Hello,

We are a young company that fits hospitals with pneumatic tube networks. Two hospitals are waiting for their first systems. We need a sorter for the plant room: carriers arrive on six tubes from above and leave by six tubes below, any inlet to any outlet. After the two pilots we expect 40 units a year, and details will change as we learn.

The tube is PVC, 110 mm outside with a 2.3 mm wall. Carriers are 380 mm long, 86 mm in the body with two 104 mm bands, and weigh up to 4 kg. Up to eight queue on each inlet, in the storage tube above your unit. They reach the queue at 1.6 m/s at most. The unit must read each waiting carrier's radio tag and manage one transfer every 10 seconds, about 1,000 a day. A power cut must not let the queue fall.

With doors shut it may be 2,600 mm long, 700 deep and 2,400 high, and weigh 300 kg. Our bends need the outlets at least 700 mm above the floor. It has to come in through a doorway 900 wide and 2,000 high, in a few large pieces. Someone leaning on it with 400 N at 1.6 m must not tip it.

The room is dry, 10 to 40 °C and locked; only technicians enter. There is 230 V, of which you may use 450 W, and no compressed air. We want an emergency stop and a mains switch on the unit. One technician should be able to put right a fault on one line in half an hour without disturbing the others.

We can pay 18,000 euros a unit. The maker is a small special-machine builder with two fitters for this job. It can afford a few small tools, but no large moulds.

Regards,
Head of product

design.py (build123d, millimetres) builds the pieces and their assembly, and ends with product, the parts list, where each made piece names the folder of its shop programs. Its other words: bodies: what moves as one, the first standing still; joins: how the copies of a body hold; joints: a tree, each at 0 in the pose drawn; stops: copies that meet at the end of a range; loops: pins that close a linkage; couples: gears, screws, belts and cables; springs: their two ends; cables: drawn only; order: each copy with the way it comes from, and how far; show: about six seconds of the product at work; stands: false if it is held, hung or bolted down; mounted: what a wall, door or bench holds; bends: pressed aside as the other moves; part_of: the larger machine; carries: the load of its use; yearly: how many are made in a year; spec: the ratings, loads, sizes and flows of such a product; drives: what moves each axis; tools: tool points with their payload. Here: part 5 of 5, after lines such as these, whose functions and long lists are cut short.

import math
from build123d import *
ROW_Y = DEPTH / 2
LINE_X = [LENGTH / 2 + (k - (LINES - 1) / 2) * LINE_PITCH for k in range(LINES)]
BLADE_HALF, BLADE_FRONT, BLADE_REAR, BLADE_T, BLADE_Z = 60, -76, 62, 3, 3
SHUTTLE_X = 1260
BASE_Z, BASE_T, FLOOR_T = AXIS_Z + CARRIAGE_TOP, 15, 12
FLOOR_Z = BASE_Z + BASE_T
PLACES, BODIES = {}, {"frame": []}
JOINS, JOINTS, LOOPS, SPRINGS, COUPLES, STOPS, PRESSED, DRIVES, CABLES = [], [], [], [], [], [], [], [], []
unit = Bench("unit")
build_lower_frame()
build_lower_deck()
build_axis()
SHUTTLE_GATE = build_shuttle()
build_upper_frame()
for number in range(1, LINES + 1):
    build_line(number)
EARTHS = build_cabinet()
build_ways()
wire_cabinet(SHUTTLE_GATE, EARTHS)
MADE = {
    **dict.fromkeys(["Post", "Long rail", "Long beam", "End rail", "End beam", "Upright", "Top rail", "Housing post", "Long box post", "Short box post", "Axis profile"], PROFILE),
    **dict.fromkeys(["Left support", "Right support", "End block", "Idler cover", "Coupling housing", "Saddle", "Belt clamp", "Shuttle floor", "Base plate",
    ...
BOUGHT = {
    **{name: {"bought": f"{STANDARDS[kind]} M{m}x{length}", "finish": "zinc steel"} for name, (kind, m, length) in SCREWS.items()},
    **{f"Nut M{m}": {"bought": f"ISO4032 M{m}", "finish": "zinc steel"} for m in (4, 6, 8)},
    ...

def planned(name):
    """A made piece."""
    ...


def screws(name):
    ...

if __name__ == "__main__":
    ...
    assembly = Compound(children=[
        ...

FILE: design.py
        *screws("Cap screw M3x35"),  # Cap screw M3x35
        *screws("Cap screw M4x14"),  # Cap screw M4x14
        *screws("Cap screw M4x16"),  # Cap screw M4x16
        *screws("Cap screw M4x30"),  # Cap screw M4x30
        *screws("Cap screw M4x35"),  # Cap screw M4x35
        *screws("Cap screw M4x55"),  # Cap screw M4x55
        *screws("Cap screw M5x20"),  # Cap screw M5x20
        *screws("Cap screw M5x35"),  # Cap screw M5x35
        *screws("Cap screw M5x45"),  # Cap screw M5x45
        *screws("Cap screw M5x90"),  # Cap screw M5x90
        *screws("Cap screw M6x25"),  # Cap screw M6x25
        *screws("Cap screw M6x30"),  # Cap screw M6x30
        *screws("Cap screw M6x35"),  # Cap screw M6x35
        *screws("Cap screw M8x16"),  # Cap screw M8x16
        *screws("Cap screw M8x20"),  # Cap screw M8x20
        *screws("Countersunk screw M3x16"),  # Countersunk screw M3x16
        *screws("Countersunk screw M4x16"),  # Countersunk screw M4x16
        *screws("Countersunk screw M4x20"),  # Countersunk screw M4x20
        *screws("Countersunk screw M5x20"),  # Countersunk screw M5x20
        *screws("Countersunk screw M5x30"),  # Countersunk screw M5x30
        *screws("Countersunk screw M6x12"),  # Countersunk screw M6x12
        *screws("Countersunk screw M6x25"),  # Countersunk screw M6x25
        *screws("Countersunk screw M6x30"),  # Countersunk screw M6x30
        *screws("Countersunk screw M8x25"),  # Countersunk screw M8x25
        *screws("Countersunk screw M8x30"),  # Countersunk screw M8x30
        *screws("Hexagon bolt M5x16"),  # Hexagon bolt M5x16
        *screws("Hexagon bolt M8x16"),  # Hexagon bolt M8x16
        *screws("Hexagon bolt M8x20"),  # Hexagon bolt M8x20
        *screws("Hexagon bolt M8x30"),  # Hexagon bolt M8x30
        *screws("Set screw M4x6"),  # Set screw M4x6
        *screws("Set screw M5x12"),  # Set screw M5x12
    ])

product = {
    "name": "Linear transfer unit for a 110 mm pneumatic tube network, six lines",
    "yearly": 40,
    "pieces": {**{name: planned(name) for name in MADE}, **BOUGHT},
    "bodies": BODIES,
    "joins": JOINS,
    "joints": JOINTS,
    "stops": STOPS,
    "loops": LOOPS,
    "couples": COUPLES,
    "springs": SPRINGS,
    "bends": PRESSED,
    "drives": DRIVES,
    "tools": [{"on": "Shuttle tube-1", "at": [SHUTTLE_X, ROW_Y, FLOOR_Z + FLOOR_T + BLADE_Z + BLADE_T], "payload_kg": 4}],
    # 230 V 6 A: mains cable - mains terminals - isolator - breaker - filter - servo drive (1.6 A, 4.8 A peak) and power supply.
    # Earth: from the mains terminals, a wire each to the cabinet's stud, the door's stud, the frame's stud and the filter; the panel by its rail.
    # 24 V 10 A from the supply: direct to the controller; through the safety relay and 6.3 A fuses to seven gate boards, each on its own blue
    #   cable with the RS-485 pair. The shuttle's runs in the energy chain. A gate motor takes 2.3 A rated, a feed motor 3.3 A, each 5.5 A at most.
    #   The controller runs one gate and one wheel at a time at most, never both of one line; it stops a motor whose sensor or bridge reports a jam.
    # 5 V 0.1 A: from the converter of each gate board, for its logic.
    # Servo motor: the drive, by the orange cable; its encoder by the black one. Two limit sensors and the home sensor: the controller, blue.
    # Gate motor, separator motor: the gate board's two bridges, blue and grey. Shut, open and upper tube switch: inputs of the gate board.
    # Lower tube switch and antenna: the sensor board, and its ribbon to the gate board. No axis has a brake.
    # Mouth and outlet sensors: two more inputs of the shuttle's gate board, black. While either sees a carrier, the shuttle stands still.
    # Stop button: the safety relay, which opens the motors' 24 V and the servo drive's safe torque off.
    # The shuttle's way has no guards: the unit runs in a locked plant room.
    "cables": CABLES,
    # Set screws, rollers' studs and all screws on the shuttle, the gates and the rockers take medium thread locker.
    "order": unit.steps,
    "show": [
        {"move": {"travel": LINE_X[1] - SHUTTLE_X, "separator 4": 60}, "seconds": 1.2},
        {"move": {"gate 2 crank": 180, "separator 4": 110}, "seconds": 1},
        {"move": {"gate 2 crank": 0, "separator 1": 50}, "seconds": 1},
        {"move": {"travel": LINE_X[5] - SHUTTLE_X, "separator 2": 70}, "seconds": 1.4},
        {"move": {"shuttle gate crank": 180, "separator 2": 120}, "seconds": 1},
        {"move": {"travel": 0, "shuttle gate crank": 0, "separator 2": 170}, "seconds": 1},
    ],
    # A carrier in the shuttle; a queue of eight on a gate, should its wheel fail; and one and a half times that on a wheel
    "carries": [{"on": ["Blade-1"], "newtons": 40}, {"on": ["Blade-2"], "newtons": 315}, {"on": ["Tyre-2"], "newtons": 480}],
    "stands": False,
    "mounted": [f"Floor bracket-{k}" for k in (1, 2, 3, 4)],
    "part_of": "pneumatic tube installation, anchored in its plant room's floor",
    "spec": {"grams": 230000, "volts": 230, "watts": 450},
}
